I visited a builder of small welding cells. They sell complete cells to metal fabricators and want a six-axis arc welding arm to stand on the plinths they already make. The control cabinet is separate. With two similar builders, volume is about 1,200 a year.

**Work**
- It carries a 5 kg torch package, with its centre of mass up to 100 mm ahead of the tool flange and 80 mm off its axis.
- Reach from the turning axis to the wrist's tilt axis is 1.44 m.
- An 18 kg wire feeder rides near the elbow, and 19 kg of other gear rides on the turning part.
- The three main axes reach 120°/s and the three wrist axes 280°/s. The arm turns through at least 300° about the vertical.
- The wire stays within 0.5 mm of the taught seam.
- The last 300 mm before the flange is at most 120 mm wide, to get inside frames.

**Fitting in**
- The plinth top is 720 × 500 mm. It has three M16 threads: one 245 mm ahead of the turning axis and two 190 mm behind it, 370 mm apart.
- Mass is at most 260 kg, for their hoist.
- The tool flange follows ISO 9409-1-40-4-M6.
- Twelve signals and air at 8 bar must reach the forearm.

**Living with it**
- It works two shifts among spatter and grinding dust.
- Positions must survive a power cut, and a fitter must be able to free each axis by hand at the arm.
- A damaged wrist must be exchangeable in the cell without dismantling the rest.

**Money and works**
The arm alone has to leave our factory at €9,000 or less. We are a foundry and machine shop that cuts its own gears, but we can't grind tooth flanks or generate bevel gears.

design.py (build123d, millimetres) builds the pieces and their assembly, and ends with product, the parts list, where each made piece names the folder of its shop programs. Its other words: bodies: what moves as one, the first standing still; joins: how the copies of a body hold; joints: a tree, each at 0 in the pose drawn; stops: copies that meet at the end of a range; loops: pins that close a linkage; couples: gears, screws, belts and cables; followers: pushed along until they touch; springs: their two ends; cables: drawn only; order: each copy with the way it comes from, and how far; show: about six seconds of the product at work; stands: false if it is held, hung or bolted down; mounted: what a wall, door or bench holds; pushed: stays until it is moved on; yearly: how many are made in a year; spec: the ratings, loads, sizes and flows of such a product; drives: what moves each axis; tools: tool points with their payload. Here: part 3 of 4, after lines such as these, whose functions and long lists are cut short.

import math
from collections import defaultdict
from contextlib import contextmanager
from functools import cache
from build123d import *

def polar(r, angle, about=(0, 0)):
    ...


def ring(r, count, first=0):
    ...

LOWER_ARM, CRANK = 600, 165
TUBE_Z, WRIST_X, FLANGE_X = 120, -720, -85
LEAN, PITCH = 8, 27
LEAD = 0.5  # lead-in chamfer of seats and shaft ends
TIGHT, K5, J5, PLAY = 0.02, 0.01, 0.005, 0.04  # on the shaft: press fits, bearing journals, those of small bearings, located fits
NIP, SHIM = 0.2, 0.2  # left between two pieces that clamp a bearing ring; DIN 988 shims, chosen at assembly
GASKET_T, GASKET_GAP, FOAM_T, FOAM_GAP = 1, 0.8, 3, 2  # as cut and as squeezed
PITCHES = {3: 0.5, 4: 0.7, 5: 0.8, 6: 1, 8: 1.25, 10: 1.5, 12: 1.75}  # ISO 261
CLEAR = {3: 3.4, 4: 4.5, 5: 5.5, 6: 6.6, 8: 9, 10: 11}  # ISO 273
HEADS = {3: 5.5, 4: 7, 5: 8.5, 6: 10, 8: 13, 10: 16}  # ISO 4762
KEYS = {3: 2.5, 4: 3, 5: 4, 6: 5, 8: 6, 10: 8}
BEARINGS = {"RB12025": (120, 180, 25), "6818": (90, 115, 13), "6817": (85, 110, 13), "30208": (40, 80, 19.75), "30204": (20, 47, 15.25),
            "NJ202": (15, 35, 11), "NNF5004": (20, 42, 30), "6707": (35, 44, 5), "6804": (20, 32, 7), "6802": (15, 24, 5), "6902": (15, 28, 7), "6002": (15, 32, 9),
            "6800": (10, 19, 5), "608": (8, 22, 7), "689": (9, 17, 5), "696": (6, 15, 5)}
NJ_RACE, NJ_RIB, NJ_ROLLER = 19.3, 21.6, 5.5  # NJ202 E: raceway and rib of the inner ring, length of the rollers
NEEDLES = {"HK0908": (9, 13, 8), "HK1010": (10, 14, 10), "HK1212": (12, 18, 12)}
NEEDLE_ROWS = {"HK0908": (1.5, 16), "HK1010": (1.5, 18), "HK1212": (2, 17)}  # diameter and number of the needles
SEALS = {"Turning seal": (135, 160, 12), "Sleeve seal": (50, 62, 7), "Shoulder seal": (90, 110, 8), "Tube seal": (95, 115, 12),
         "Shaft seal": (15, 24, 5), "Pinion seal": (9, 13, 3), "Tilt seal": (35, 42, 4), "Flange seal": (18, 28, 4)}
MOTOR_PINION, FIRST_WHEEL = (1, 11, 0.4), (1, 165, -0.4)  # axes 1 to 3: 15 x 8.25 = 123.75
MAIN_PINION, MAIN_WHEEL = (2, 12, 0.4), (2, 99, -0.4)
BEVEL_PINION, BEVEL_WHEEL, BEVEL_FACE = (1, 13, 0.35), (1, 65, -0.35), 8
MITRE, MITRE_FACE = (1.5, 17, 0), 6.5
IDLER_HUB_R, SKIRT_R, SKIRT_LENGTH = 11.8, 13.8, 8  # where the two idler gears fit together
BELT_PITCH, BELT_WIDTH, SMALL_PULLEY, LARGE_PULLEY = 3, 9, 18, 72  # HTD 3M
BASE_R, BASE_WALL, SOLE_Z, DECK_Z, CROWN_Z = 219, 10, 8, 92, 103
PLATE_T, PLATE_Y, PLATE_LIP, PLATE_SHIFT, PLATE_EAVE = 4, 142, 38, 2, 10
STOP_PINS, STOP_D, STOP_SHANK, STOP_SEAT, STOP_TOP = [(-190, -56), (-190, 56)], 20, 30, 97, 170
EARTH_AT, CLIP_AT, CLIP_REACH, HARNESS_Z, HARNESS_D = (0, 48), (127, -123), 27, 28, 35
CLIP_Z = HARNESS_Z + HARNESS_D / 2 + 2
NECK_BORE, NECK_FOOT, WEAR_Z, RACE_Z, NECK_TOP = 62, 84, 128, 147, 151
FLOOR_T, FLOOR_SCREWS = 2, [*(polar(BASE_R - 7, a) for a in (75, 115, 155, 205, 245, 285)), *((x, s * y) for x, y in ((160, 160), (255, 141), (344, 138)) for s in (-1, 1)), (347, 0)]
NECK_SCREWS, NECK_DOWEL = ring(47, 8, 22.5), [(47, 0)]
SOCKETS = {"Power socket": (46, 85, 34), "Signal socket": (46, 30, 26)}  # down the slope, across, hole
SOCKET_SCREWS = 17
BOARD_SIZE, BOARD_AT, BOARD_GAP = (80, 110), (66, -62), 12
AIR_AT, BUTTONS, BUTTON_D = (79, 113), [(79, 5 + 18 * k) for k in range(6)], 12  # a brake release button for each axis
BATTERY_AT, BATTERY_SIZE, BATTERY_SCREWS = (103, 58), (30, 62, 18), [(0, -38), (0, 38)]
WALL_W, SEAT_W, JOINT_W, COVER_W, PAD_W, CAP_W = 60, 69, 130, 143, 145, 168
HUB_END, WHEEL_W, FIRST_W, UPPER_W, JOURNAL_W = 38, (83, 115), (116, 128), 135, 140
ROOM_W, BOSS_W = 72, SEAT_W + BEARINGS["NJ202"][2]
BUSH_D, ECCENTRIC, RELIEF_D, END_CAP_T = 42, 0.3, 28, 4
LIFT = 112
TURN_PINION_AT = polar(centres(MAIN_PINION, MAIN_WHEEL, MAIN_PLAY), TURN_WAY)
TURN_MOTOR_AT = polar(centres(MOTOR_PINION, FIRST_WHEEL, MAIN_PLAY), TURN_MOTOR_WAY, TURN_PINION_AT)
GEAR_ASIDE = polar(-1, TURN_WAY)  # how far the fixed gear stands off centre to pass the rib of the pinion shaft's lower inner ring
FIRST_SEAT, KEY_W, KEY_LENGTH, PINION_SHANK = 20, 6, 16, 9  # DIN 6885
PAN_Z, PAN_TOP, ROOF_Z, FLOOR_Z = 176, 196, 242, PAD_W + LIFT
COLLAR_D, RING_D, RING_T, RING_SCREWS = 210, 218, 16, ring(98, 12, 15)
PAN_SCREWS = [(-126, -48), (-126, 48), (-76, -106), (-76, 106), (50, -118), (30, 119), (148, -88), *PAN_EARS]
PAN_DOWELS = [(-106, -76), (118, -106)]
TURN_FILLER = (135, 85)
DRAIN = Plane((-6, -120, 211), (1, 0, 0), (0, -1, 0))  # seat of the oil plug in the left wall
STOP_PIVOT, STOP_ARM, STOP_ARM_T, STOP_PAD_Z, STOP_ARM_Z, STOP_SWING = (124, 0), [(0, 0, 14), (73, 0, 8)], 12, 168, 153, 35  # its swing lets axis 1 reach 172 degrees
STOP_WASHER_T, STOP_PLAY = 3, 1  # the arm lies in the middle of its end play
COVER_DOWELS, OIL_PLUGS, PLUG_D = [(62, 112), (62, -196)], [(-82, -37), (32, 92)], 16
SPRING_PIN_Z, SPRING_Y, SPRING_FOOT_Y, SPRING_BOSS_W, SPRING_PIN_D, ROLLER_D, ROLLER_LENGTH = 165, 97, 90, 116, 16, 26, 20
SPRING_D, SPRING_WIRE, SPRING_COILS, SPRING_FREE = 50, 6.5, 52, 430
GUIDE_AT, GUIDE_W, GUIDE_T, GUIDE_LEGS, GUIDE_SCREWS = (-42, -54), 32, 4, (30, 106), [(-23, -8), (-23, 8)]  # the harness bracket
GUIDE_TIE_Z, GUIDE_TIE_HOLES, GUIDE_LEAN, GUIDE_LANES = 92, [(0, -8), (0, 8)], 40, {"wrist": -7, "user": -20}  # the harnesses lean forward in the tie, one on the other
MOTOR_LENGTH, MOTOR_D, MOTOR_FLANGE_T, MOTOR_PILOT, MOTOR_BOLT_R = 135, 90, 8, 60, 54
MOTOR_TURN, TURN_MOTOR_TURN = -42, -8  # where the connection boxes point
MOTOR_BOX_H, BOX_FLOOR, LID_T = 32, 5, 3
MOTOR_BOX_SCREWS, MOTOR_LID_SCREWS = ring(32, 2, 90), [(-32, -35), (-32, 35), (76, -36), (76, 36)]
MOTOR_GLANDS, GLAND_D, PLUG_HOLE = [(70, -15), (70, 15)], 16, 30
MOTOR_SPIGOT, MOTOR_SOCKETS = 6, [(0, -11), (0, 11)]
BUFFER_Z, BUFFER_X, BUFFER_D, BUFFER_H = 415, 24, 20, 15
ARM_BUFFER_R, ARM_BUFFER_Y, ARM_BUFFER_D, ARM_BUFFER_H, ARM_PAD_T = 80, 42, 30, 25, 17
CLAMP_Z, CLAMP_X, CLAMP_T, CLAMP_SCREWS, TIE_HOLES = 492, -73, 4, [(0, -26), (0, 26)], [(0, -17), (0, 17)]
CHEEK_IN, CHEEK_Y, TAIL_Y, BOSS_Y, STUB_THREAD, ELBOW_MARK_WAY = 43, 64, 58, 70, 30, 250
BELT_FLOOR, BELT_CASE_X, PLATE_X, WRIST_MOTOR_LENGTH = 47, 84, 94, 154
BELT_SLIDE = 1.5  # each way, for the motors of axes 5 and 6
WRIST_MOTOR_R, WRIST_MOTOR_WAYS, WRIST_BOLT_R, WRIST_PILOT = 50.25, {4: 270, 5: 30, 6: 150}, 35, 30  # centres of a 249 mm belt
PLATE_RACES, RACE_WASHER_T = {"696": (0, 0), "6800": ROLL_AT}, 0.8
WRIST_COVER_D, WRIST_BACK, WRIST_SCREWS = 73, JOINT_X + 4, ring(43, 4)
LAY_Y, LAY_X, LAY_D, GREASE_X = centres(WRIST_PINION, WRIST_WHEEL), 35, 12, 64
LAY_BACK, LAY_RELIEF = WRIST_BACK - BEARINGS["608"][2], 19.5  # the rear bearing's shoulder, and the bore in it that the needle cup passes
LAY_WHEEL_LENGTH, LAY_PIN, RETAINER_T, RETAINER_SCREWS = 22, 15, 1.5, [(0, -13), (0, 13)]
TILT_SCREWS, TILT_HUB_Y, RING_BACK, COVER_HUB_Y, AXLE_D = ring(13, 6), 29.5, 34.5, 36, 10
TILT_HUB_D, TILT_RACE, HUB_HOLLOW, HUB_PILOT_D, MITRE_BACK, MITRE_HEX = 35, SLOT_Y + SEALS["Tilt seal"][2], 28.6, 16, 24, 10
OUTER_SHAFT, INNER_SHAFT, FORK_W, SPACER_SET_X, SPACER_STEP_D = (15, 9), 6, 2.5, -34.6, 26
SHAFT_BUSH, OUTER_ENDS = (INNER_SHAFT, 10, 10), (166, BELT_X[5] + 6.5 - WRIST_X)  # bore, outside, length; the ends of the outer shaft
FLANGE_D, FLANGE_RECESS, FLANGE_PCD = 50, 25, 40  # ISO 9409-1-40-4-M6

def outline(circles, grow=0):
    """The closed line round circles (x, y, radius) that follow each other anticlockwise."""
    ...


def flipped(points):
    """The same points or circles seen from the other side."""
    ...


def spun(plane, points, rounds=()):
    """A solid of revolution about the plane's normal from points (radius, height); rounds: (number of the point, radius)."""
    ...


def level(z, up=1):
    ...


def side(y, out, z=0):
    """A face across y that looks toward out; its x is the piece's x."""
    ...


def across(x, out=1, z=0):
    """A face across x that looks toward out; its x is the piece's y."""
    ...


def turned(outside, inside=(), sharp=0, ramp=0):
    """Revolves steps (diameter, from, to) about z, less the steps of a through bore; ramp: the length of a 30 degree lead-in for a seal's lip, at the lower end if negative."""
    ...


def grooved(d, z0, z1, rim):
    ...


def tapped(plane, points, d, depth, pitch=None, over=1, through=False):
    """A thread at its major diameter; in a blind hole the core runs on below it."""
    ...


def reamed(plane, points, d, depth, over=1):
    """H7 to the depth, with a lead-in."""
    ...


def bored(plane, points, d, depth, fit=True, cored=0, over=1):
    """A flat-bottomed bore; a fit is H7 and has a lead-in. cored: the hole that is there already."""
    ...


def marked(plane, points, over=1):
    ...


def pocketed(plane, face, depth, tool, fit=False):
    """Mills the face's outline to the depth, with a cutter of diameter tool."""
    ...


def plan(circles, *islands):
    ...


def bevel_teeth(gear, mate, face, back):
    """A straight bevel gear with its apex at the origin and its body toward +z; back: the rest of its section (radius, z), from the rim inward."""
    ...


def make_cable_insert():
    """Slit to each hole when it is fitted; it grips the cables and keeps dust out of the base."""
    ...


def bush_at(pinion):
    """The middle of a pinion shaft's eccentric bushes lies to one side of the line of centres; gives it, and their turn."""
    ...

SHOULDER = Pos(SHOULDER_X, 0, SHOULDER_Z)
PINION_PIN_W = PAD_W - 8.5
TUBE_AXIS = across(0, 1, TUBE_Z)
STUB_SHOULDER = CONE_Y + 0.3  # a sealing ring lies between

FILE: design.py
def make_tool_flange():
    """z points out of the flange."""
    face, end = -FLANGE_X, 12.3
    with BuildPart() as flange:
        turned([(11.5, end, MITRE_BACK), (15 + J5, MITRE_BACK, 63), (18, 63, 69), (32, 69, face - 8), (FLANGE_D - TIGHT, face - 8, face)])
        tapped(level(end, -1), [(0, 0)], 4, 10)
        bored(level(face), [(0, 0)], FLANGE_RECESS, 6)
        tapped(level(face), ring(FLANGE_PCD / 2, 4, 45), 6, 8, through=True)
        reamed(level(face), [(FLANGE_PCD / 2, 0)], 6, 9)
        hexagon = Wire.make_polygon(ring((MITRE_HEX + K5) / math.sqrt(3), 6))
        pocketed(level(end, -1), Face(outline([(0, 0, 13)]), [hexagon]), MITRE_BACK - end, 6, fit=True)
        marked(side(-16, -1, 72), [(0, 0)])
    return flange.part


def make_flange_spacer():
    """A set screw in its groove holds the flange's bearings both ways."""
    middle = -SPACER_SET_X - 31
    with BuildPart() as sleeve:
        turned([(BEARINGS["6902"][1] - PLAY, 0, 25)], [(23, 0, 25)])
        grooved(SPACER_STEP_D, middle - 2.02, middle + 2.02, 15)
    return sleeve.part


def make_balancing_spring():
    r = (SPRING_D - SPRING_WIRE) / 2
    with BuildPart() as spring:
        with BuildSketch(Plane.XY.offset(2 * r - SPRING_WIRE / 2)):
            Circle(SPRING_D / 2)
            Circle(SPRING_D / 2 - SPRING_WIRE, mode=Mode.SUBTRACT)
        extrude(amount=SPRING_FITTED - 4 * r + SPRING_WIRE)
        with BuildSketch(Plane.XZ):
            with Locations((0, r), (0, SPRING_FITTED - r)):
                Circle(SPRING_D / 2 - 0.5)
                Circle(SPRING_D / 2 - SPRING_WIRE, mode=Mode.SUBTRACT)
            with Locations((0, 2 * r), (0, SPRING_FITTED - 2 * r)):
                Rectangle(2 * r, SPRING_WIRE - 1)
            Rectangle(SPRING_D, SPRING_FITTED, align=(Align.CENTER, Align.MIN), mode=Mode.INTERSECT)
        extrude(amount=SPRING_WIRE / 2, both=True)
    return spring.part


SPRING_SPAN = math.dist((0, SPRING_PIN_Z, SPRING_FOOT_Y), (*polar(LOWER_ARM, 90 - LEAN), SPRING_Y))
SPRING_EYE = (ROLLER_D + SPRING_WIRE) / 2  # its hooks lie round the rollers
SPRING_FITTED = round(SPRING_SPAN + 2 * SPRING_EYE, 1)


# ======== Bought parts ========
def threads(points, d, z0, z1, male=False, pitch=None):
    return [{"male": male, "d": d, "pitch": pitch or PITCHES[d], "from": [x, y, z0], "to": [x, y, z1]} for x, y in points]


def revolved(points):
    with BuildPart() as part:
        with BuildSketch(Plane.XZ):
            Polygon(*points, align=None)
        revolve(axis=Axis.Z)
    return part.part


def hex_socket(z, across_flats, depth):
    with BuildSketch(level(z)) as socket:
        RegularPolygon(across_flats / 2, 6, major_radius=False)
    extrude(socket.sketch, -depth, mode=Mode.SUBTRACT)


def make_cap_screw(size, length):
    head = HEADS[size] / 2
    with BuildPart() as screw:
        add(spun(Plane.XY, [(0, -length), (size / 2, -length), (size / 2, 0), (head, 0), (head, 0.9 * size), (head - 0.1 * size, size), (0, size)]))
        hex_socket(size, KEYS[size], 0.55 * size)
    return screw.part


def make_set_screw(size, length):
    with BuildPart() as screw:
        Cylinder(size / 2, length, align=(Align.CENTER, Align.CENTER, Align.MAX))
        hex_socket(0, size / 2, min(0.5 * size, length / 2))
    return screw.part


def make_washer(bore, d, thickness):
    return revolved([(bore / 2, 0), (d / 2, 0), (d / 2, thickness), (bore / 2, thickness)])


def make_sintered_bush(bore, d, length):
    with BuildPart() as bush:
        add(make_washer(bore, d, length))
        chamfer(bush.edges().filter_by(GeomType.CIRCLE), 0.3)
    return bush.part


def make_dowel(d, length):
    return revolved([(0, 0), (d / 2, 0), (d / 2, length), (0, length)])


def make_diamond_pin(d, length):
    """Its shank is p6; its upper half is f7, and relieved to two lands on y."""
    land = d / 10
    with BuildPart() as pin:
        with BuildSketch():
            Circle((d + TIGHT) / 2)
        extrude(amount=length / 2)
        with BuildSketch(level(length / 2)):
            Circle((d - TIGHT) / 2)
            Polygon((land, d / 2), (-land, d / 2), (-0.4 * d, 0), (-land, -d / 2), (land, -d / 2), (0.4 * d, 0), align=None, mode=Mode.INTERSECT)
        extrude(amount=length / 2)
    return pin.part


def make_slotted_pin(d, length):
    with BuildPart() as pin:
        add(make_washer(0.6 * d, d, length))
        with Locations((0, -d / 2, length / 2)):
            Box(0.12 * d, d, length, mode=Mode.SUBTRACT)
    return pin.part


def make_key(width, length):
    with BuildPart() as key:
        with BuildSketch():
            SlotOverall(length, width)
        extrude(amount=width)
    return key.part


def make_inner_ring(bore, d, width):
    r, land, h = bore / 2, bore / 2 + (d - bore) / 6, min((d - bore) / 7, width / 4)
    return revolved([(r, 0.3), (r + 0.3, 0), (land, 0), (land, width / 2 - h), (land + h, width / 2), (land, width / 2 + h), (land, width), (r + 0.3, width), (r, width - 0.3)])


def make_outer_ring(bore, d, width):
    r, land, lip, h = d / 2, bore / 2 + (d - bore) / 6 + 0.1, d / 2 - (d - bore) / 6, min((d - bore) / 7, width / 4)
    return revolved([(lip, 0), (r - 0.3, 0), (r, 0.3), (r, width - 0.3), (r - 0.3, width), (lip, width), (lip, width - 0.4), (land, width - 0.4),
                     (land, width / 2 + h), (land + h, width / 2), (land, width / 2 - h), (land, 0.4), (lip, 0.4)])


def make_nj_inner_ring(bore, d, width):
    """Its rib is at z = 0; the other end has a lead-in for the rollers."""
    r, race, rib = bore / 2, NJ_RACE / 2, (width - NJ_ROLLER) / 2 - 0.1
    return revolved([(r, 0.3), (r + 0.3, 0), (NJ_RIB / 2, 0), (NJ_RIB / 2, rib), (race, rib), (race, width - 2), (race - 0.7, width), (r + 0.3, width), (r, width - 0.3)])


def make_nj_outer_ring(bore, d, width):
    r, race, lip, rib = d / 2, NJ_RACE / 2 + 0.02, d / 2 - 3.5, (width - NJ_ROLLER) / 2
    return revolved([(lip, 0), (r - 0.3, 0), (r, 0.3), (r, width - 0.3), (r - 0.3, width), (lip, width), (lip, width - rib), (race, width - rib), (race, rib), (lip, rib)])


TAPERS = {"30204": (14, 12, 1, 6.3, 14, 13.134, 11.067, -77.809, 87.262), "30208": (18, 16, 1.5, 9.4, 17, 13.856, 11.992, -131.026, 144.387)}  # cone and cup width, corner, rollers, their angles and apex


def make_taper_cup(code):
    """The outer ring; its back is z = 0."""
    _, width, corner, _, _, angle, _, apex, _ = TAPERS[code]
    slope = math.tan(math.radians(angle))
    with BuildPart() as cup_ring:
        add(spun(Plane.XY, [(0.04 - apex * slope, 0), (BEARINGS[code][1] / 2, 0), (BEARINGS[code][1] / 2, width), (0.04 + (width - apex) * slope, width)], [(1, corner)]))
    return cup_ring.part


def make_taper_cone(code):
    """The inner ring with its rollers and cage."""
    (bore, d, total), (width, _, corner, roller, count, angle, lean, apex, far) = BEARINGS[code], TAPERS[code]
    half, long, low, high = math.radians(angle - lean), 0.68 * width, total - 0.87 * width, total - 0.19 * width
    r_low, r_high = ((z - apex) * math.tan(math.radians(lean) - half) + 0.05 for z in (low, high))
    cage, flare = (bore + d) / 4 + 0.2 * roller, 0.41 * width * math.tan(math.radians(lean))
    with BuildPart() as cone:
        with Locations((0, 0, (low + high) / 2)):
            Cone(cage - flare, cage + flare, 0.82 * width)
            Cone(cage - flare - 0.12 * roller, cage + flare - 0.12 * roller, 0.82 * width, mode=Mode.SUBTRACT)
        with Locations(*[Rot(0, 0, 360 * k / count) * Pos(0, 0, apex) * Rot(0, lean, 0) * Pos(0, 0, far) for k in range(count)]):
            Cone((far - long / 2) * math.tan(half), (far + long / 2) * math.tan(half), long)
        add(spun(Plane.XY, [(bore / 2, total - width), (r_low + 0.12 * roller, total - width), (r_low + 0.12 * roller, low), (r_low, low), (r_high, high), (r_high + 0.35 * roller, high),
                            (r_high + 0.35 * roller, total), (bore / 2, total)], [(7, corner)]))
    return cone.part


def make_bearing_shield():
    """Clamped to the cone; its lip runs on the cup's face."""
    return revolved([(10.05, 0), (22, 0), (22, -3.15), (22.3, -3.15), (22.3, 0.3), (10.05, 0.3)])


def make_shoulder_screw():
    with BuildPart() as screw:
        add(spun(Plane.XY, [(0, -32), (5, -32), (5, -16), (5.98, -16), (5.98, 0), (9, 0), (9, 9), (0, 9)]))
        hex_socket(9, 6, 5)
    return screw.part


def make_earth_lug():
    with BuildPart() as lug:
        add(make_washer(5.3, 10, 1))
        with Locations((0, -5.3, 3)):
            Box(4, 1, 6)
        with Locations((0, -7.5, 8)):
            Cylinder(2.2, 8)
    return lug.part


def make_harness_clip():
    """The tab lies on z = 0, and the ring beside the screw's head."""
    r = HARNESS_D / 2
    with BuildPart() as clip:
        with BuildSketch(Plane.YZ):
            with Locations((-CLIP_REACH, r + 2)):
                Circle(r + 2)
                Circle(r, mode=Mode.SUBTRACT)
            with Locations((-CLIP_REACH - 1, 0)):
                Rectangle(8 + CLIP_REACH, 1.5, align=Align.MIN)
        extrude(amount=6, both=True)
        Cylinder(CLEAR[6] / 2, 6, mode=Mode.SUBTRACT)
    return clip.part


def make_cable_tie(bundle, holes, thickness):
    """From the face of a plate through its two holes and round both harnesses."""
    reach = math.dist(*holes) / 2 - 1.5
    inside = [*bundle, (reach, thickness - 1, 1), (-reach, thickness - 1, 1)]
    with BuildPart() as tie:
        extrude(Plane.YZ * Face(outline(inside, 1), [outline(inside)]), 1.8, both=True)
    return tie.part


def make_needle_cup(bore, d, width, needle):
    r, lip, h, wall = d / 2, bore / 2 + 0.2 * needle, width / 2, (d - bore) / 2 - needle
    with BuildPart() as needle_cup:
        add(spun(Plane.XY, [(lip, -h), (r, -h), (r, h), (lip, h), (lip, h - wall), (r - wall, h - wall), (r - wall, wall - h), (lip, wall - h)], [(1, 0.8 * wall), (2, 0.8 * wall)]))
    return needle_cup.part


def make_needles(bore, d, width, needle, count):
    r, wall = (bore + needle) / 2, (d - bore) / 2 - needle
    inner, outer, h = r - 0.2 * needle, r + 0.25 * needle, width / 2 - wall - 0.1
    with BuildPart() as needles:
        add(spun(Plane.XY, [(inner, -h), (outer, -h), (outer, h), (inner, h)]))
        with PolarLocations(r, count):
            Cylinder(needle / 2 - 0.01, 2 * h - 1)
    return needles.part


def make_circlip():
    """DIN 471 35 x 1.5, sprung into its groove."""
    with BuildPart() as circlip:
        with BuildSketch():
            with Locations((0, 0.8)):
                Circle(19.6)
            with Locations((-5, -18.6), (5, -18.6)):
                Circle(3)
                Circle(1.25, mode=Mode.SUBTRACT)
            Circle(16.5, mode=Mode.SUBTRACT)
            with Locations((0, -18)):
                Rectangle(5, 12, mode=Mode.SUBTRACT)
        extrude(amount=1.5)
    return circlip.part


def make_hole_plug():
    """Its groove grips the sheet all round."""
    r = PLUG_HOLE / 2
    return revolved([(0, 0), (r - 2.5, 0), (r - 2.5, -6), (r - 0.5, -6), (r + 1, -LID_T), (r, -LID_T), (r, 0), (r + 4, 0), (r + 3, 2), (0, 2)])


def make_shaft_seal(bore, d, width):
    """DIN 3760 A; its open side faces +z."""
    r, h = bore / 2, (d - bore) / 2
    return revolved([(r + a * h, b * width) for a, b in ((0.2, 0), (0.92, 0), (1, 0.1), (1, 0.9), (0.92, 1), (0.75, 1), (0.75, 0.3), (0.4, 0.3), (0.4, 0.95), (0.2, 0.95), (0, 0.72), (0.2, 0.3))])


def make_end_cap():
    """A rubber-coated steel cup, oversize as a shaft seal to DIN 3760 is; its open side faces +z."""
    r = RELIEF_D / 2 + 0.1
    return revolved([(0, 0), (r - 0.3, 0), (r, 0.3), (r, END_CAP_T - 1), (r - 0.5, END_CAP_T), (r - 1.5, END_CAP_T), (r - 1.5, 1.5), (0, 1.5)])


def make_o_ring():
    """76 x 2, as it lies squeezed in its groove."""
    with BuildPart() as seal:
        with BuildSketch(Plane.XZ):
            with Locations((39.2, 0)):
                RectangleRounded(1.6, 2.3, 0.7)
        revolve(axis=Axis.Z)
    return seal.part


def make_oil_plug():
    with BuildPart() as plug:
        add(spun(Plane.XY, [(0, -10), (PLUG_D / 2, -10), (PLUG_D / 2, 0), (10.5, 0), (10.5, 3), (0, 3)]))
        hex_socket(3, 8, 7)
    return plug.part


def make_gland(d, bore):
    with BuildPart() as gland:
        add(spun(Plane.XY, [(bore / 2, -5), (d / 2, -5), (d / 2, 0), (d / 2 + 1, 0), (d / 2 + 1, 16), (bore / 2 + 1, 20), (bore / 2, 20)]))
        for z, height in ((0, 4), (7, 7)):
            with BuildSketch(level(z)):
                RegularPolygon(d / 2 + 2, 6, major_radius=False)
                Circle(bore / 2, mode=Mode.SUBTRACT)
            extrude(amount=height)
    return gland.part


def keyed_nose(plane):
    """The nose of an M12 socket, standing on the plane."""
    with BuildSketch(plane) as nose:
        Circle(6)
        Circle(4.2, mode=Mode.SUBTRACT)
        with Locations((4.2, 0)):
            Circle(1)  # key
    extrude(nose.sketch, 7)


def make_lead_socket():
    with BuildPart() as socket:
        add(spun(Plane.XY, [(0, -BOX_FLOOR), (6, -BOX_FLOOR), (6, 0), (7.5, 0), (7.5, 3), (0, 3)]))
        keyed_nose(level(3))
    return socket.part


def make_lead_plug(length, tail):
    """It stands on the shoulder of its socket; an angled one has its tail toward +x."""
    with BuildPart() as plug:
        add(spun(Plane.XY, [(6, 1), (7.5, 1), (7.5, length - 2), (5.5, length), (0, length), (0, 7), (6, 7)]))
        if tail:
            with BuildSketch(across(0, 1, length - 5)):
                Circle(4.5)
            extrude(amount=tail)
            Cylinder(6, 14, mode=Mode.SUBTRACT)
    return plug.part


def make_button_body():
    with BuildPart() as body:
        r = BUTTON_D / 2
        add(spun(Plane.XY, [(0, -18), (r - 1, -18), (r - 1, -12), (r, -12), (r, 0), (r + 1, 0), (r + 1, 0.7), (r + 0.2, 1.5), (4.6, 1.5), (4.6, -2.6), (0, -2.6)]))
        with Locations((0, 0, -20.5)), GridLocations(2.5, 1, 3, 1):  # resting, working and common contact
            Box(0.5, 2.2, 5)
    return body.part


def make_button():
    return revolved([(0, -1), (4.5, -1), (4.5, 1.55), (4.25, 1.8), (0, 1.8)])


def make_button_nut():
    with BuildPart() as nut:
        with BuildSketch(level(-PLATE_T)):
            RegularPolygon(7, 6, major_radius=False)
            Circle(BUTTON_D / 2 + PLAY, mode=Mode.SUBTRACT)
        extrude(amount=-3)
    return nut.part


def make_threaded_socket(d):
    return revolved([(0, -5), (d / 2, -5), (d / 2, 0), (d / 2 + 2, 0), (d / 2 + 2, 4), (d / 2 - 1, 4), (d / 2 - 1, 12), (d / 2 - 3, 12), (d / 2 - 3, 5), (0, 5)])


def make_panel_socket(d):
    with BuildPart() as socket:
        with BuildSketch():
            RectangleRounded(2 * SOCKET_SCREWS + 10, 2 * SOCKET_SCREWS + 10, 4)
            with GridLocations(2 * SOCKET_SCREWS, 2 * SOCKET_SCREWS, 2, 2):
                Circle(CLEAR[4] / 2, mode=Mode.SUBTRACT)
        extrude(amount=4)
        add(spun(Plane.XY, [(0, -18), (d / 2 - 0.3, -18), (d / 2 - 0.3, 20), (0, 20)]))
        with BuildSketch(level(20)):
            Circle(d / 2 - 2.5)
            with Locations((d / 2 - 3, 0)):
                Rectangle(3, 2.5, mode=Mode.SUBTRACT)  # key
        extrude(amount=-12, mode=Mode.SUBTRACT)
    return socket.part


def make_standoff():
    with BuildPart() as standoff:
        with BuildSketch():
            RegularPolygon(2.75, 6, major_radius=False)
        extrude(amount=BOARD_GAP)
        Cylinder(1.5, PLATE_T, align=(Align.CENTER, Align.CENTER, Align.MAX))
        with Locations((0, 0, BOARD_GAP)):
            Hole(1.5, 7)
    return standoff.part


def make_battery():
    length, width, height = BATTERY_SIZE
    with BuildPart() as battery:
        with BuildSketch():
            RectangleRounded(length, width, 4)
        extrude(amount=height)
        with BuildSketch():
            SlotCenterToCenter(math.dist(*BATTERY_SCREWS), 12, rotation=90)
            with Locations(*BATTERY_SCREWS):
                Circle(CLEAR[4] / 2, mode=Mode.SUBTRACT)
        extrude(amount=4)
    return battery.part


def make_buffer(d, height, stud):
    return revolved([(0, -10), (stud / 2, -10), (stud / 2, 0), (d / 2, 0), (d / 2, height - 2), (d / 2 - 2, height), (0, height)])


def make_stub_nut():
    with BuildPart() as nut:
        add(make_washer(STUB_THREAD, 45, 7))
        with PolarLocations(22.5, 4):
            Box(4, 5, 20, mode=Mode.SUBTRACT)
    return nut.part


def make_main_motor():
    """Servo motor with brake and resolver; the flange's face is z = 0."""
    with BuildPart() as motor:
        with BuildSketch():
            add(plan([(*p, 9.5) for p in ring(MOTOR_BOLT_R, 4, 45)]))
            with PolarLocations(MOTOR_BOLT_R, 4, 45):
                Circle(CLEAR[8] / 2, mode=Mode.SUBTRACT)
        extrude(amount=MOTOR_FLANGE_T)
        with BuildSketch(level(MOTOR_FLANGE_T)):
            RectangleRounded(MOTOR_D - 2, MOTOR_D - 2, 37)
        extrude(amount=MOTOR_LENGTH - MOTOR_FLANGE_T)
        with BuildSketch(level(MOTOR_FLANGE_T)):  # tie rod ribs
            with PolarLocations(MOTOR_D / 2 - 2, 4):
                Circle(5)
        extrude(amount=MOTOR_LENGTH - MOTOR_FLANGE_T)
        add(spun(Plane.XY, [(0, -4), ((MOTOR_PILOT - PLAY) / 2, -4), ((MOTOR_PILOT - PLAY) / 2, 1), (23 - PLAY, 1), (23 - PLAY, MOTOR_LENGTH + MOTOR_SPIGOT), (0, MOTOR_LENGTH + MOTOR_SPIGOT)]))
        for x, y in MOTOR_SOCKETS:
            keyed_nose(Plane((x, y, MOTOR_LENGTH + MOTOR_SPIGOT)))
        add(spun(Plane.XY, [(0, -4), (10.05, -4), (10.05, 19.9), (24.1, 19.9), (24.1, 100.1), (0, 100.1)]), mode=Mode.SUBTRACT)
        with Locations(*((x, y, MOTOR_LENGTH) for x, y in MOTOR_BOX_SCREWS)):
            Hole(2.5, 10)
    return motor.part


def make_main_rotor():
    with BuildPart() as rotor:
        r, nose = PINION_SHANK / 2, JOINT_W - PAD_W
        add(spun(Plane.XY, [(r, nose), (10, nose), (10, 20), (24, 20), (24, 100), (0, 100), (0, 14), (r, 14)]))
        with Locations((0, 0, PINION_PIN_W - PAD_W)):
            Cylinder(1.5, 30, rotation=(0, 90, 0), mode=Mode.SUBTRACT)
    return rotor.part


def make_wrist_motor():
    length = WRIST_MOTOR_LENGTH
    with BuildPart() as motor:
        with BuildSketch():
            RectangleRounded(60, 60, 6)
            with Locations(*ring(WRIST_BOLT_R, 4, 45)):
                SlotCenterToCenter(2 * BELT_SLIDE, CLEAR[4], mode=Mode.SUBTRACT)
        extrude(amount=7)
        for start, end, size in ((7, 22, 59), (22, length - 26, 56), (length - 26, length, 59)):  # end shields and stator
            with BuildSketch(level(start)):
                RectangleRounded(size, size, 6)
                with PolarLocations(WRIST_BOLT_R + 2, 4, 45):
                    Circle(7, mode=Mode.SUBTRACT)
            extrude(amount=end - start)
        with BuildSketch(level(22)):  # tie rods
            with Locations(*((28, y) for y in (-14, 14)), *((x, y) for x in (-14, 14) for y in (-27, 27))):
                Circle(2.5 - 0.1)
        extrude(amount=length - 48)
        add(spun(Plane.XY, [(0, -3), ((WRIST_PILOT - PLAY) / 2, -3), ((WRIST_PILOT - PLAY) / 2, 1), (14 - PLAY, 1), (14 - PLAY, length + 8), (0, length + 8)]))
        add(spun(Plane.XY, [(0, -3), (4.05, -3), (4.05, 14.9), (13.1, 14.9), (13.1, 100.1), (0, 100.1)]), mode=Mode.SUBTRACT)
        with Locations((0, -21, length), (0, 21, length)):
            Hole(2, 9)
    return motor.part


def make_wrist_rotor():
    with BuildPart() as rotor:
        add(spun(Plane.XY, [(0, -42), (4, -42), (4, 15), (13, 15), (13, 100), (0, 100)]))
        with Locations((5.5, 0, -27)):
            Box(4, 8, 34, mode=Mode.SUBTRACT)  # flat
    return rotor.part


def d_bore(d, depth, z0, z1, turn=0):
    with BuildSketch(level(z0)) as bore:
        Circle(d / 2)
        with Locations(polar(d - depth, turn)):
            Rectangle(d, d, rotation=turn, mode=Mode.SUBTRACT)
    extrude(bore.sketch, z1 - z0, mode=Mode.SUBTRACT)


def pulley(teeth, first):
    """The toothed drum about z = 0; a groove lies at the angle first."""
    r = teeth * BELT_PITCH / 2 / math.pi - 0.38
    with BuildSketch() as drum:
        Circle(r)
        with PolarLocations(r, teeth, first):
            Polygon((0.3, 1.35), (-1.3, 0.65), (-1.3, -0.65), (0.3, -1.35), align=None, mode=Mode.SUBTRACT)
    extrude(drum.sketch, 5.3, both=True)
    return r


def make_large_pulley(bore, depth, turn):
    with BuildPart() as wheel:
        r = pulley(LARGE_PULLEY, 0)
        for up in (-1, 1):
            add(spun(level(0, up), [(0, 5.3), (r + 1.8, 5.3), (r + 1.8, 6.5), (0, 6.5)]))
        d_bore(bore, depth, -7, 7, turn)
    return wheel.part


def make_small_pulley():
    with BuildPart() as wheel:
        r = pulley(SMALL_PULLEY, 180 / SMALL_PULLEY)
        add(spun(Plane.XY, [(0, 5.3), (r + 2, 5.3), (r + 2, 6.5), (8, 6.5), (8, 13), (0, 13)]))
        Cylinder(4, 40, mode=Mode.SUBTRACT)
        with Locations(across(8.5, 1, 10)):
            Hole(2, 6)
    return wheel.part


def make_belt():
    """Round the large pulley at the origin and the small one on +x."""
    big, small, span = LARGE_PULLEY * BELT_PITCH / 2 / math.pi, SMALL_PULLEY * BELT_PITCH / 2 / math.pi, WRIST_MOTOR_R
    slant = math.asin((big - small) / span)
    wrap, run, turn = big * (math.pi / 2 + slant), span * math.cos(slant), small * (math.pi / 2 - slant)
    count = round(2 * (wrap + run + turn) / BELT_PITCH)

    def point(s, h):
        if s < 0:
            x, y = point(-s, h)
            return x, -y
        if s < wrap:
            return polar(big + h, 180 - math.degrees(s / big))
        if s < wrap + run:
            return polar(s - wrap, -math.degrees(slant), polar(big + h, 90 - math.degrees(slant)))
        return polar(small + h, 90 - math.degrees(slant + (s - wrap - run) / small), (span, 0))
    teeth = [point(k * 2 * (wrap + run + turn) / count + u, h) for k in range(-(count // 2), count // 2 + 1) for u, h in ((-1.05, -0.36), (-0.4, -1.5), (0.4, -1.5), (1.05, -0.36))]
    with BuildPart() as belt:
        extrude(Face(outline([(0, 0, big + 0.8), (span, 0, small + 0.8)]), [Wire.make_polygon(teeth)]), BELT_WIDTH / 2, both=True)
    return belt.part

# The shop has no bevel gear generator: the three pairs are bought, hardened and lapped
def make_bevel_pinion_shaft():
    journal, end = LAY_BACK, WRIST_BACK + LAY_WHEEL_LENGTH
    with BuildPart() as shaft:
        bevel_teeth(BEVEL_PINION, BEVEL_WHEEL, BEVEL_FACE, [((LAY_D - TIGHT) / 2, 34), ((LAY_D - TIGHT) / 2, journal), ((8 - TIGHT) / 2, journal), ((8 - TIGHT) / 2, end), (0, end)])
        with Locations((0, 0, WRIST_BACK + LAY_PIN), (0, 0, end - LAY_PIN)):
            Cylinder(1.5, 10, rotation=(0, 90, 0), mode=Mode.SUBTRACT)
    return shaft.part


def make_tilt_bevel_wheel():
    back = RING_BACK - LAY_Y
    with BuildPart() as wheel:
        bevel_teeth(BEVEL_WHEEL, BEVEL_PINION, BEVEL_FACE, [(32.5, back), (HUB_PILOT_D / 2, back)])
        Cylinder(23.5, 2 * (TILT_HUB_Y - LAY_Y), mode=Mode.SUBTRACT)
        with Locations(*((x, y, back) for x, y in TILT_SCREWS)):
            CounterBoreHole(CLEAR[4] / 2, 3.8, 1.5)
    return wheel.part


def make_idler_bevel_wheel():
    """Its skirt is a push fit on the mitre's hub, so that the two stand as one on both needle bearings."""
    hub = MITRE_BACK + SHIM - LAY_Y
    end, mouth, seat = COVER_HUB_Y - 1 - SHIM - LAY_Y, hub - SKIRT_LENGTH, IDLER_HUB_R + J5
    with BuildPart() as wheel:
        bevel_teeth(BEVEL_WHEEL, BEVEL_PINION, BEVEL_FACE, [(32.5, RING_BACK - LAY_Y), (0, RING_BACK - LAY_Y)])
        Cylinder(23.5, 2 * (TILT_HUB_Y + 1 - LAY_Y), mode=Mode.SUBTRACT)
        add(spun(Plane.XY, [(0, hub), (seat, hub), (seat, mouth + LEAD), (seat + LEAD, mouth), (SKIRT_R, mouth), (SKIRT_R, end), (0, end)]))
        Cylinder(7 - K5, 40, mode=Mode.SUBTRACT)
        with Locations((0, 0, hub)), PolarLocations(11.1, 2):
            Box(6, 6 + K5, 7, mode=Mode.SUBTRACT)  # slots for the mitre's dogs
    return wheel.part


def make_idler_mitre():
    seat = MITRE_BACK - NEEDLES["HK1010"][2] - 0.2
    with BuildPart() as gear:
        bevel_teeth(MITRE, MITRE, MITRE_FACE, [(IDLER_HUB_R, 15), (IDLER_HUB_R, MITRE_BACK), (7 - K5, MITRE_BACK), (7 - K5, seat), (5.2, seat)])
        with BuildSketch(level(MITRE_BACK)):  # two dogs
            with PolarLocations(10.2, 2):
                Rectangle(4, 6)
            Circle(11.7, mode=Mode.INTERSECT)
        extrude(amount=3.4)
    return gear.part


def make_flange_mitre():
    with BuildPart() as gear:
        bevel_teeth(MITRE, MITRE, MITRE_FACE, [(9.5, 16), (9.5, MITRE_BACK - SHIM), (0, MITRE_BACK - SHIM)])
        with BuildSketch():
            RegularPolygon(MITRE_HEX / 2, 6, major_radius=False)
        extrude(amount=MITRE_BACK, mode=Mode.SUBTRACT)
        Cylinder(6.2, 24, mode=Mode.SUBTRACT)
    return gear.part


# ======== The pieces ========
WHITE = "#e8e8e5 paint"
IRON, ALU, GEAR_STEEL = "ductile iron", "aluminium A356", "case-hardening steel 16MnCr5"
MADE = {
    "Base": (IRON, WHITE), "Stop pin": ("alloy steel 42CrMo4", WHITE), "Connector plate": ("mild steel S235", "#3a3633 paint"), "Measuring board": ("FR4", "green plastic"),
    "Seal ring": ("steel C45", WHITE), "Fixed gear": (GEAR_STEEL, "steel"), "Cable sleeve": (GEAR_STEEL, WHITE), "Gear pan": (IRON, WHITE),
    "Turning housing": (IRON, WHITE), "Left gearbox cover": ("cast iron", WHITE), "Right gearbox cover": ("cast iron", WHITE), "Bearing cap": ("mild steel S235", WHITE),
    "Preload disc": ("steel C45", "steel"), "Output wheel": (GEAR_STEEL, "steel"), "Pinion shaft": (GEAR_STEEL, "steel"), "First wheel": (GEAR_STEEL, "steel"),
    "Motor pinion": (GEAR_STEEL, "steel"), "Motor box": (ALU, WHITE), "Motor lid": ("aluminium 5052-H32", WHITE), "Lifting bracket": ("structural steel S355", "nickel"),
    "Spring pin": ("alloy steel 42CrMo4", "zinc steel"), "Spring roller": ("phosphor bronze", "nickel"), "Balancing spring": ("spring steel", WHITE),
    "Lower arm": (IRON, WHITE), "Cable clamp": ("mild steel S235", WHITE), "Crank": (IRON, WHITE), "Parallel rod": (IRON, WHITE), "Crank pin": ("alloy steel 42CrMo4", WHITE),
    "Rod pin": ("alloy steel 42CrMo4", WHITE),
    "Elbow housing": (ALU, WHITE), "Elbow stub": ("alloy steel 42CrMo4", "zinc steel"), "Arm tube": ("structural steel S355", WHITE), "Tube nut": ("steel C45", "steel"),
    "Roll wheel": (GEAR_STEEL, "steel"), "Roll pinion shaft": (GEAR_STEEL, "steel"), "Roll first wheel": (GEAR_STEEL, "steel"), "Roll motor pinion": (GEAR_STEEL, "steel"),
    "Belt case": (ALU, WHITE), "Motor plate": ("aluminium 6061-T6", WHITE), "Rear box": (ALU, WHITE), "Rear lid": ("aluminium 5052-H32", WHITE),
    "User strap": ("structural steel S355", WHITE), "User box": (ALU, WHITE), "Outer shaft": ("steel C45", "steel"), "Inner shaft": ("alloy steel 42CrMo4", "steel"),
    "Tilt pinion": (GEAR_STEEL, "steel"), "Flange pinion": (GEAR_STEEL, "steel"), "Shaft carrier": ("aluminium 6061-T6", "aluminium"), "Wrist wheel": (GEAR_STEEL, "steel"),
    "Bearing plate": ("mild steel S235", "steel"), "Wrist housing": (IRON, WHITE), "Tilt body": (IRON, WHITE), "Tilt hub": ("alloy steel 42CrMo4", "steel"), "Tilt axle": (GEAR_STEEL, "steel"),
    "Wrist cover": ("aluminium 6061-T6", WHITE), "Tool flange": ("alloy steel 42CrMo4", "chrome"), "Flange spacer": ("steel C45", "steel"), "Stop arm": ("structural steel S355", WHITE),
    "Eccentric bush": ("steel C45", "steel"), "Wear ring": (GEAR_STEEL, "steel"), "Floor plate": ("mild steel S235", WHITE), "Belt lid": ("aluminium 5052-H32", WHITE),
    "Motor gasket": ("rubber", "grey rubber"), "Rear gasket": ("rubber", "grey rubber"), "Plate gasket": ("foam", "black rubber"), "Harness bracket": ("mild steel S235", WHITE),
}
PIECES = {name: {"folder": name.lower().replace(" ", "_"), "material": material, "finish": finish} for name, (material, finish) in MADE.items()}
MAKERS = {name: (globals()["make_" + piece["folder"]],) for name, piece in PIECES.items()}
CENTRE = [(0, 0)]
PIECES["Arm tube"]["threads"] = threads(CENTRE, 84, -7, 0, True, 1)
PIECES["Tube nut"]["threads"] = threads(CENTRE, 84, 0, 8, False, 1)
PIECES["Elbow stub"]["threads"] = threads(CENTRE, STUB_THREAD, STUB_SHOULDER + 4, BOSS_Y + 9, True, 1.5)
PIECES["Elbow housing"]["threads"] = [{"male": False, "d": STUB_THREAD, "pitch": 1.5, "from": [0, out * BOSS_Y, 0], "to": [0, out * CHEEK_IN, 0]} for out in (-1, 1)]


def bought(name, sold_as, maker, *sizes, **more):
    PIECES[name], MAKERS[name] = {"bought": sold_as, **more}, (maker, *sizes)
    return name


def steel(grams, finish="steel"):
    return {"material": "steel", "finish": finish, "grams": round(grams, 1)}


MAIN_MOTOR = "AC servo motor 1.25 kW 3000 rpm 4.0 N m rated 10 N m peak, with 24 V brake, resolver, thermistor, shaft seal and two M12 sockets"
WRIST_MOTOR = "AC servo motor 0.2 kW 3000 rpm 0.64 N m rated 1.9 N m peak, with 24 V brake, resolver, thermistor, two leads and a slotted flange"
bought("Main motor", MAIN_MOTOR, make_main_motor, material="aluminium", finish=WHITE, grams=3700,
       threads=threads(MOTOR_BOX_SCREWS, 5, MOTOR_LENGTH, MOTOR_LENGTH - 10) + threads(MOTOR_SOCKETS, 12, MOTOR_LENGTH + MOTOR_SPIGOT + 1, MOTOR_LENGTH + MOTOR_SPIGOT + 7, True, 1))
bought("Main rotor", MAIN_MOTOR, make_main_rotor, **steel(1100))
bought("Wrist motor", WRIST_MOTOR, make_wrist_motor, material="aluminium", finish=WHITE, grams=1200, threads=threads([(0, -21), (0, 21)], 4, WRIST_MOTOR_LENGTH, WRIST_MOTOR_LENGTH - 9))
bought("Wrist rotor", WRIST_MOTOR, make_wrist_rotor, **steel(300))
bought("Timing belt", "timing belt HTD 3M, 9 wide, endless, 249 long, 83 teeth", make_belt, material="rubber", finish="black rubber", grams=5, flexible=True)
bought("Small pulley", "timing pulley HTD 3M, 18 teeth, 9 mm belt, bore 8", make_small_pulley, material="aluminium 6061", finish="aluminium", grams=8,
       threads=[{"male": False, "d": 4, "pitch": 0.7, "from": [8, 0, 10], "to": [3.5, 0, 10]}])
bought("Bevel pinion shaft", "bevel pinion shaft, module 1, 13 teeth, hardened", make_bevel_pinion_shaft, **steel(98))
bought("Tilt bevel wheel", "bevel wheel, module 1, 65 teeth, hardened, bolted", make_tilt_bevel_wheel, **steel(138))
bought("Idler bevel wheel", "bevel wheel, module 1, 65 teeth, hardened, with dog slots and a centring skirt", make_idler_bevel_wheel, **steel(153))
bought("Idler mitre", "mitre gear, module 1.5, 17 teeth, hardened, with dogs", make_idler_mitre, **steel(36))
bought("Flange mitre", "mitre gear, module 1.5, 17 teeth, hardened, hexagon bore 10", make_flange_mitre, **steel(30))
bought("Hub circlip", "shaft circlip DIN 471 35 x 1.5, groove 33 x 1.6", make_circlip, material="spring steel", finish="blackened spring steel", grams=4)
bought("Lid plug", "sealing blanking plug IP67 for a 30 mm hole in 3 mm sheet, head 38", make_hole_plug, material="rubber EPDM", finish=WHITE, grams=4)
bought("End cap", "sealing end cap VK 28 x 4, NBR on steel", make_end_cap, material="rubber NBR", finish=WHITE, grams=5)
bought("Cable insert", "multi-hole cable gland insert, 44 x 16, NBR, 8 holes", make_cable_insert, material="rubber NBR", finish="black rubber", grams=20)
bought("Thrust washer", "bronze thrust washer 10 x 20 x 1", make_washer, 10.2, 20, 1, material="bronze", finish="bronze", grams=2)
bought("Shaft bush", "sintered bronze bush 6 x 10 x 10", make_sintered_bush, *SHAFT_BUSH, material="sintered bronze SINT-A50, oil-soaked", finish="bronze", grams=3.3)
bought("Retaining washer", "large washer ISO 7093 M3", make_washer, 3.2, 9, RACE_WASHER_T, **steel(0.3))
bought("Mitre washer", "large washer ISO 7093 M4", make_washer, 4.3, 12, 1, **steel(1))
bought("Spring washer", "large washer ISO 7093 M8", make_washer, 8.4, 24, 2, **steel(6, "zinc steel"))
bought("Stub nut", "slotted round lock nut KM6, M30x1.5", make_stub_nut, **steel(43, WHITE), threads=threads(CENTRE, STUB_THREAD, 0, 7, False, 1.5))
bought("Cap seal", "O-ring 76 x 2 NBR", make_o_ring, material="rubber NBR", finish="black rubber", grams=1)
bought("Oil plug", "screw plug DIN908 M16x1.5 with bonded seal", make_oil_plug, **steel(20, WHITE), threads=threads(CENTRE, PLUG_D, 0, -10, True, 1.5))
bought("Motor gland", "cable gland M16x1.5 for 5 to 10 mm", make_gland, GLAND_D, 10, material="brass", finish="nickel", grams=18, threads=threads(CENTRE, GLAND_D, 0, -5, True, 1.5))
bought("Harness gland", "cable gland M20x1.5 for 10 to 14 mm", make_gland, 20, 15, material="PA6", finish="black plastic", grams=12, threads=threads(CENTRE, 20, 0, -5, True, 1.5))
LEADS = {-1: ("Lead", "5 pins and earth, 630 V, 8 A"), 1: ("Resolver lead", "8 pins, 30 V, 2 A")}  # of a wrist motor; neither plug fits the other's socket
for lead, rating in LEADS.values():
    bought(lead + " socket", "keyed panel socket M12, " + rating, make_lead_socket, material="brass", finish="nickel", grams=10,
           threads=threads(CENTRE, 12, 0, -BOX_FLOOR, True, 1) + threads(CENTRE, 12, 4, 10, True, 1))
    bought(lead + " plug", "keyed plug M12, straight, " + rating, make_lead_plug, 30, 0, material="PA6", finish="grey plastic", grams=10, threads=threads(CENTRE, 12, 1, 7, False, 1))
bought("Motor plug", "keyed plug M12, angled, 5 pins and earth, 630 V, 8 A", make_lead_plug, 17, 20, material="PA6", finish="black plastic", grams=10, threads=threads(CENTRE, 12, 1, 7, False, 1))
bought("Resolver plug", "keyed plug M12, angled, 8 pins, 30 V, 2 A", make_lead_plug, 17, 20, material="PA6", finish="grey plastic", grams=10, threads=threads(CENTRE, 12, 1, 7, False, 1))
BUTTON = "changeover push button for a 12 mm hole, momentary, flush, IP65, 36 V, 2 A"
bought("Brake button body", BUTTON, make_button_body, material="stainless steel 304", finish="stainless steel", grams=5, threads=threads(CENTRE, BUTTON_D, 0, -12, True, 0.75))
bought("Brake button", BUTTON, make_button, material="stainless steel 304", finish="stainless steel", grams=0.8)
bought("Brake button nut", BUTTON, make_button_nut, material="brass", finish="nickel", grams=1.1, threads=threads(CENTRE, BUTTON_D, -PLATE_T, -PLATE_T - 3, False, 0.75))
bought("User socket", "circular socket M16, 12 pins, 60 V, 2 A", make_threaded_socket, GLAND_D, material="brass", finish=WHITE, grams=20, threads=threads(CENTRE, GLAND_D, 0, -5, True, 1.5))
bought("Air coupling", "air coupling M10x1, self-closing, 8 bar", make_threaded_socket, 10, material="brass", finish="nickel", grams=10, threads=threads(CENTRE, 10, 0, -5, True, 1))
bought("Power socket", "keyed circular panel socket, 24 pins, 500 V, 13 A, with earthed shell", make_panel_socket, SOCKETS["Power socket"][2], material="aluminium", finish="aluminium", grams=90)
bought("Signal socket", "keyed circular panel socket, 26 pins, 60 V, 5 A", make_panel_socket, SOCKETS["Signal socket"][2], material="aluminium", finish="aluminium", grams=55)
bought("Standoff", "hexagon standoff M3x12, male and female", make_standoff, material="brass", finish="nickel", grams=2.5,
       threads=threads(CENTRE, 3, 0, -PLATE_T, True) + threads(CENTRE, 3, BOARD_GAP, BOARD_GAP - 7))
bought("Backup battery", "battery pack NiMH 7.2 V with protection and lead", make_battery, material="ABS", finish="blue plastic", grams=90)
bought("Bearing shield", "steel sealing ring for bearing 30204, outside lip", make_bearing_shield, **steel(4, "zinc steel"))
bought("Sealing washer", "bonded sealing washer M10, 10.7 x 16 x 1.5", make_washer, 10.7, 16, 1.5, **steel(1.2, "zinc steel"))
bought("Pivot screw", "shoulder screw ISO 7379, 12 x 16, M10", make_shoulder_screw, **steel(39, "blackened steel"), threads=threads(CENTRE, 10, -16, -32, True))
bought("Pivot washer", "washer for pins DIN 1441, 13 x 25 x 3", make_washer, 13, 25, STOP_WASHER_T, **steel(8.4, "zinc steel"))
bought("Earth lug", "ring terminal M5, 90 degrees, 2.5 mm2", make_earth_lug, material="copper", finish="nickel", grams=2)
bought("Harness clip", "rubber-lined P-clip for 35 mm, 12 wide", make_harness_clip, **steel(14, "zinc steel"))
bought("Harness tie", "cable tie 3.6 x 140", make_cable_tie, [(-8.5, -23, 8), (8.5, -23, 8)], TIE_HOLES, CLAMP_T, material="PA6", finish="white plastic", grams=0.6)
bought("Bracket tie", "cable tie 3.6 x 140", make_cable_tie, [(0, GUIDE_LANES["user"] + 1, 7.2)], GUIDE_TIE_HOLES, GUIDE_T, material="PA6", finish="white plastic", grams=0.6)
bought("Rod buffer", "urethane rubber buffer 20 x 15, 90 Shore A, with M6 stud", make_buffer, BUFFER_D, BUFFER_H, 6, material="rubber", finish=WHITE, grams=10, threads=threads(CENTRE, 6, 0, -10, True))
bought("Arm buffer", "urethane rubber buffer 30 x 25, 90 Shore A, with M8 stud", make_buffer, ARM_BUFFER_D, ARM_BUFFER_H, 8, material="rubber", finish=WHITE, grams=34, threads=threads(CENTRE, 8, 0, -10, True))

# ======== Where the pieces sit, in the order in which they go together ========
PLACES, BODIES, JOINS, STEPS = defaultdict(list), defaultdict(list), [], [[]]


def xyz(place, *point):
    return [round(v, 3) for v in (place * Pos(*(point or (0, 0, 0)))).position]


def way(place, *direction):
    return [round(v, 6) for v in (place * Pos(*(direction or (0, 0, 1)))).position - place.position]


def at(frame, points, z=0, turn=0):
    frame = frame.location if isinstance(frame, Plane) else frame
    return [frame * Pos(x, y, z) * Rot(0, 0, turn) for x, y in points]


def on(frame, z=0, turn=0, point=(0, 0)):
    return at(frame, [point], z, turn)[0]


def copy_of(piece, body, place):
    PLACES[piece].append(place)
    BODIES[body].append(name := f"{piece}-{len(PLACES[piece])}")
    return name


def put(piece, body, places, come=1, travel=120, press=None, **more):
    """One step: the copies come along their own z (come = 1 or -1), or along the direction come."""
    places = places if isinstance(places, list) else [places]
    names = [copy_of(piece, body, place) for place in places]
    STEPS[-1].append({"put": names, **({"from": way(places[0], 0, 0, come) if come in (1, -1) else come, "travel": travel} if STEPS[-1] and not more else more)})
    JOINS.extend([name, press, "press"] for name in names if press)
    return names[0]


@contextmanager
def group(name, come=None, travel=None, **more):
    STEPS.append([])
    yield
    steps = STEPS.pop()
    STEPS[-1] += [{"group": name, "steps": steps}, {"put": ["@" + name], **(more or {"from": come, "travel": travel})}]


def screws(size, length, body, places, painted=False, **more):
    name = bought(f"{'Painted screw' if painted else 'Screw'} M{size}x{length}", f"ISO4762 M{size}x{length}", make_cap_screw, size, length, **({"finish": WHITE} if painted else {}))
    return put(name, body, places, travel=length + 5, **more)


def set_screw(size, length, body, place):
    return put(bought(f"Set screw M{size}x{length}", f"ISO4026 M{size}x{length}", make_set_screw, size, length), body, place, travel=length + 5)


def dowels(d, length, body, places, into, come=1):
    return put(bought(f"Dowel {d}x{length}", f"ISO2338 {d}x{length}", make_dowel, d, length), body, places, come, length + 5, into)


def dowel_pair(d, length, body, face, points, depth, into):
    """A round pin, and a diamond pin whose lands stand across the line between the two."""
    (x0, y0), (x1, y1) = points
    dowels(d, length, body, at(face, points[:1], -depth), into)
    name = bought(f"Diamond pin {d}x{length}", f"diamond dowel pin {d} x {length}, hardened and ground, p6 shank, f7 head", make_diamond_pin, d, length, **steel(0.005 * d * d * length))
    put(name, body, on(face, -depth, math.degrees(math.atan2(y1 - y0, x1 - x0)), points[1]), travel=length + 5, press=into)


def cross_pin(d, length, body, place, into):
    """Its slot lies in the line of the load."""
    name = bought(f"Slotted pin {d}x{length}", f"slotted spring pin ISO 8752 {d} x {length}, heavy duty", make_slotted_pin, d, length,
                  material="spring steel", finish="oiled spring steel", grams=round(0.0037 * d * d * length, 2))
    return put(name, body, on(place * Rot(0, 90, 0), -length / 2), travel=length + 5, press=into)


def key(width, length, body, place, d, into):
    name = bought(f"Key {width}x{length}", f"parallel key DIN 6885 A {width} x {width} x {length}", make_key, width, length, **steel(width * width * length * 0.0075))
    return put(name, body, place * Plane((d / 2 - 0.6 * width, 0, 0), (0, 0, 1), (1, 0, 0)).location, travel=20, press=into)


def bearing(code, place, inner, outer, come=1, travel=120):
    """Puts the rings on their bodies, and gives their names. An NJ bearing comes apart: the ring without a body is put at another step."""
    bore, d, width = sizes = BEARINGS[code]
    kind = {"RB": "crossed roller", "30": "taper roller", "NJ": "cylindrical roller", "NN": "sealed double-row cylindrical roller"}.get(code[:2], "sealed deep groove ball")
    name = f"{kind} bearing {code}{' C3' * (code.startswith(('6', 'NJ')) and d < 45)}, {bore} x {d} x {width}"  # C3: pressed rings take up some of a small bearing's play
    grams = (d * d - bore * bore) * width * 0.0047
    makers = [(make_taper_cone, code), (make_taper_cup, code)] if code in TAPERS else [(make_inner_ring, *sizes), (make_outer_ring, *sizes)]
    shares = (0.5, 0.5)
    if code == "NJ202":
        makers, shares = [(make_nj_inner_ring, *sizes), (make_nj_outer_ring, *sizes)], (0.22, 0.78)
    rings = [copy_of(bought(f"Bearing {code} {part} ring", name, *maker, **steel(grams * share)), body, place)
             for part, maker, share, body in zip(("inner", "outer"), makers, shares, (inner, outer)) if body]
    STEPS[-1].append({"put": rings, "from": way(place, 0, 0, come), "travel": travel})
    return rings


def needles(code, body, place, into, come=1, travel=30):
    """A drawn cup bearing, about its middle."""
    bore, d, width = sizes = NEEDLES[code]
    parts = [copy_of(bought(f"Needle {part} {code}", f"drawn cup needle bearing {code}, {bore} x {d} x {width}", maker, *sizes, *row, **steel((d * d - bore * bore) * width * 0.0022)), body, place)
             for part, maker, row in (("cup", make_needle_cup, NEEDLE_ROWS[code][:1]), ("cage", make_needles, NEEDLE_ROWS[code]))]
    STEPS[-1].append({"put": parts, "from": way(place, 0, 0, come), "travel": travel})
    pressed((parts[0], into))


def shim(bore, d, body, place, come=1):
    name = bought(f"Shim {bore}x{d}", f"shim ring DIN 988 {bore} x {d} x {SHIM}", make_washer, bore + 0.1, d, SHIM, **steel((d * d - bore * bore) * SHIM * 0.0062))
    return put(name, body, place, come, 60)


def pressed(*pairs):
    JOINS.extend([a, b, "press"] for a, b in pairs)


def glued(*pairs):
    """With retaining compound."""
    JOINS.extend([a, b, "glue"] for a, b in pairs)


def seal(name, body, place, into, come=1, travel=120):
    bore, d, width = SEALS[name]
    bought(name, f"rotary shaft seal {bore} x {d} x {width}, type A, nbr", make_shaft_seal, *SEALS[name], material="rubber", finish="black rubber", grams=round((d * d - bore * bore) * width * 0.0017, 1))
    return put(name, body, place, come, travel, into)


def meshing(gear, centre, turn, mate, mate_centre):
    """The turn of mate at which its teeth stand in the gaps of gear."""
    line = math.degrees(math.atan2(mate_centre[1] - centre[1], mate_centre[0] - centre[0]))
    return (line + 180 + 180 / mate[1] - (turn - line) * gear[1] / mate[1]) % (360 / mate[1])


JOINTS, COUPLES, MOTORS = [], [], {}


def hinge(name, parent, child, place, **more):
    JOINTS.append({"name": name, "type": "hinge", "on": parent, "moves": child, "at": xyz(place), "axis": way(place), **more})


def follower(name, parent, place, drive, ratio, between):
    """A gear's body, on a hinge of the same name."""
    hinge(name, parent, name, place)
    COUPLES.append({"follows": name, "drive": drive, "ratio": ratio, "between": between})


FLIP = Rot(180, 0, 0)
WORLD = Location()
ARM = SHOULDER * Rot(0, LEAN, 0)
ELBOW = Pos(xyz(ARM, 0, 0, LOWER_ARM)) * Rot(0, PITCH, 0)
TUBE = ELBOW * TUBE_AXIS.location
WRIST = ELBOW * Pos(WRIST_X, 0, TUBE_Z)
WRIST_AXIS, FLANGE_AXIS = on(WRIST * across(0).location), on(WRIST * across(0, -1).location)
SIDES = {-1: "axis 2", 1: "axis 3"}  # the left gearbox drives the lower arm, the right one the crank
ACROSS = side(0, 1).location


def bush(frame, point, w, into, come):
    centre, turn = bush_at(point)
    return put("Eccentric bush", "housing", on(frame, w, turn, centre), come, 30, into)


def outer_ring(frame, point, w, into, come):
    """An eccentric bush, and in it the outer ring of a pinion shaft's bearing."""
    seat = bush(frame, point, w, into, come)
    pressed((*bearing("NJ202", on(frame, w, 0, point), None, "housing", come, 30), seat))


def pinion_unit(axis, frame, point, wheel, wheel_turn, drive, ratio, come, both=False):
    """Pinion shaft, first wheel and the inner ring beside it, of a main axis; both: the other inner ring too. Their ribs face each other."""
    body, turn = axis + " pinion shaft", meshing(MAIN_WHEEL, (0, 0), wheel_turn, MAIN_PINION, point)
    place = on(frame, 0, turn, point)
    with group(body, way(place, 0, 0, come), 150):
        shaft = put("Pinion shaft", body, place)
        key(KEY_W, KEY_LENGTH, body, on(place, (FIRST_W[0] + UPPER_W) / 2), FIRST_SEAT, shaft)
        first = put("First wheel", body, place, press=shaft)
        for seat in [on(place, UPPER_W), on(place, BOSS_W) * FLIP][:1 + both]:
            pressed((*bearing("NJ202", seat, body, None), shaft))
    follower(body, "housing", on(place, SEAT_W + 30), drive, ratio, [shaft, wheel])
    return turn, shaft, first


def main_motor(axis, frame, point, turn, shaft_point, shaft_turn, first):
    """The motor with its pinion, and its connection box."""
    body = axis + " rotor"
    place, spin = on(frame, PAD_W, turn, point), on(frame, 0, meshing(FIRST_WHEEL, shaft_point, shaft_turn, MOTOR_PINION, point), point)
    with group(axis + " motor", way(place), 200):
        MOTORS[axis] = case, rotor = [copy_of("Main motor", "housing", place), copy_of("Main rotor", body, on(spin, PAD_W))]
        STEPS[-1].append({"put": [case, rotor]})
        glued((pinion := put("Motor pinion", body, spin, -1), rotor))
        cross_pin(3, 20, body, on(spin, PINION_PIN_W), rotor)
    follower(body, "housing", place, axis + " pinion shaft", -FIRST_WHEEL[1] / MOTOR_PINION[1], [pinion, first])
    screws(8, 16, "housing", at(place, ring(MOTOR_BOLT_R, 4, 45), MOTOR_FLANGE_T), True)
    box = on(place, MOTOR_LENGTH)
    with group(axis + " box", way(place), 100):
        put("Motor box", "housing", box)
        put("Motor gland", "housing", at(box * FLIP, MOTOR_GLANDS))
    screws(5, 12, "housing", at(box, MOTOR_BOX_SCREWS, BOX_FLOOR))
    for piece, point in zip(("Resolver plug", "Motor plug"), MOTOR_SOCKETS):
        put(piece, "housing", on(box, MOTOR_SPIGOT, 0, point), travel=40)
    put("Motor gasket", "housing", on(box, MOTOR_BOX_H))
    motor_lid = put("Motor lid", "housing", lid_at := on(box, MOTOR_BOX_H + GASKET_GAP))
    screws(4, 12, "housing", at(lid_at, MOTOR_LID_SCREWS, LID_T), True)
    JOINS.append([put("Lid plug", "housing", on(lid_at, LID_T), travel=20), motor_lid, "snap"])
    return box


# ---- Base and axis 1
MAIN_RATIO, UP, DOWN = MAIN_WHEEL[1] / MAIN_PINION[1], [0, 0, 1], [0, 0, -1]
TURN_FRAME, MOTOR_BOXES = Pos(0, 0, LIFT), {}
base = put("Base", "base", WORLD)
put("Stop pin", "base", at(WORLD, STOP_PINS, STOP_SEAT), press=base)
put("Earth lug", "base", EARTH := on(WORLD, NECK_FOOT, 0, EARTH_AT) * FLIP, travel=20)
screws(5, 10, "base", [on(EARTH, 1)])
put("Harness clip", "base", clip := on(WORLD, CLIP_Z, 0, CLIP_AT) * FLIP)
screws(6, 12, "base", [on(clip, 1.5)])
dowels(10, 24, "base", at(WORLD, NECK_DOWEL, NECK_TOP - 12), base)
put("Wear ring", "base", WORLD, press=base)
with group("turning unit", UP, 200):
    housing = put("Turning housing", "housing", WORLD)
    put("Oil plug", "housing", on(WORLD, FLOOR_Z - 3, 0, TURN_FILLER), travel=20)
    put("Oil plug", "housing", DRAIN.location, travel=20)
    outer_ring(TURN_FRAME, TURN_PINION_AT, UPPER_W, housing, -1)
    turn_shaft, shaft, turn_wheel = pinion_unit("axis 1", TURN_FRAME, TURN_PINION_AT, "Fixed gear-1", 0, "axis 1", MAIN_RATIO, -1, both=True)
    with group("fixed gear", path=[way(WORLD, *GEAR_ASIDE, 0), [0, 0, -150]]):  # past the lower inner ring, then sideways into mesh
        fixed = put("Fixed gear", "base", WORLD)
        seal("Sleeve seal", "base", on(WORLD, WHEEL_W[1] + LIFT - 8), fixed)
    dowel_pair(8, 20, "housing", level(PAN_TOP, -1), flipped(PAN_DOWELS), 11, housing)
    with group("gear pan", DOWN, 120):
        pan = put("Gear pan", "housing", WORLD)
        outer_ring(TURN_FRAME, TURN_PINION_AT, SEAT_W, pan, 1)
    screws(8, 25, "housing", at(level(PAN_Z + 9, -1), flipped(PAN_SCREWS)), True)
    race = bearing("RB12025", on(WORLD, RACE_Z), "base", "housing", -1)
    with group("seal ring", DOWN, 100):
        seal_ring = put("Seal ring", "housing", on(WORLD, RACE_Z - RING_T))
        seal("Turning seal", "housing", on(WORLD, RACE_Z - RING_T), seal_ring, -1)
    screws(6, 20, "housing", at(level(RACE_Z - RING_T + 6, -1), RING_SCREWS), True)
    put("Pivot washer", "housing", on(WORLD, STOP_PAD_Z + 1 - STOP_WASHER_T, 0, STOP_PIVOT), -1, 20)
    stop_arm = put("Stop arm", "stop arm", STOP_AT := on(WORLD, STOP_ARM_Z + STOP_PLAY / 2, 0, STOP_PIVOT), -1)
    put("Pivot screw", "housing", on(STOP_AT, -STOP_PLAY / 2) * FLIP, travel=40)
    pressed((race[0], fixed), (race[1], pan))
glued((put("Cable sleeve", "housing", on(WORLD, FLOOR_Z)), housing))
put("Cable insert", "housing", on(WORLD, FLOOR_Z - 12), press="Cable sleeve-1")
screws(10, 90, "base", at(level(NECK_FOOT, -1), NECK_SCREWS))

put("Floor plate", "base", on(WORLD, SOLE_Z - FLOOR_T), -1, 30)
screws(5, 10, "base", at(level(SOLE_Z - FLOOR_T, -1), flipped(FLOOR_SCREWS)))
MOTOR_BOXES["axis 1"] = main_motor("axis 1", TURN_FRAME, TURN_MOTOR_AT, TURN_MOTOR_TURN, TURN_PINION_AT, turn_shaft, turn_wheel)
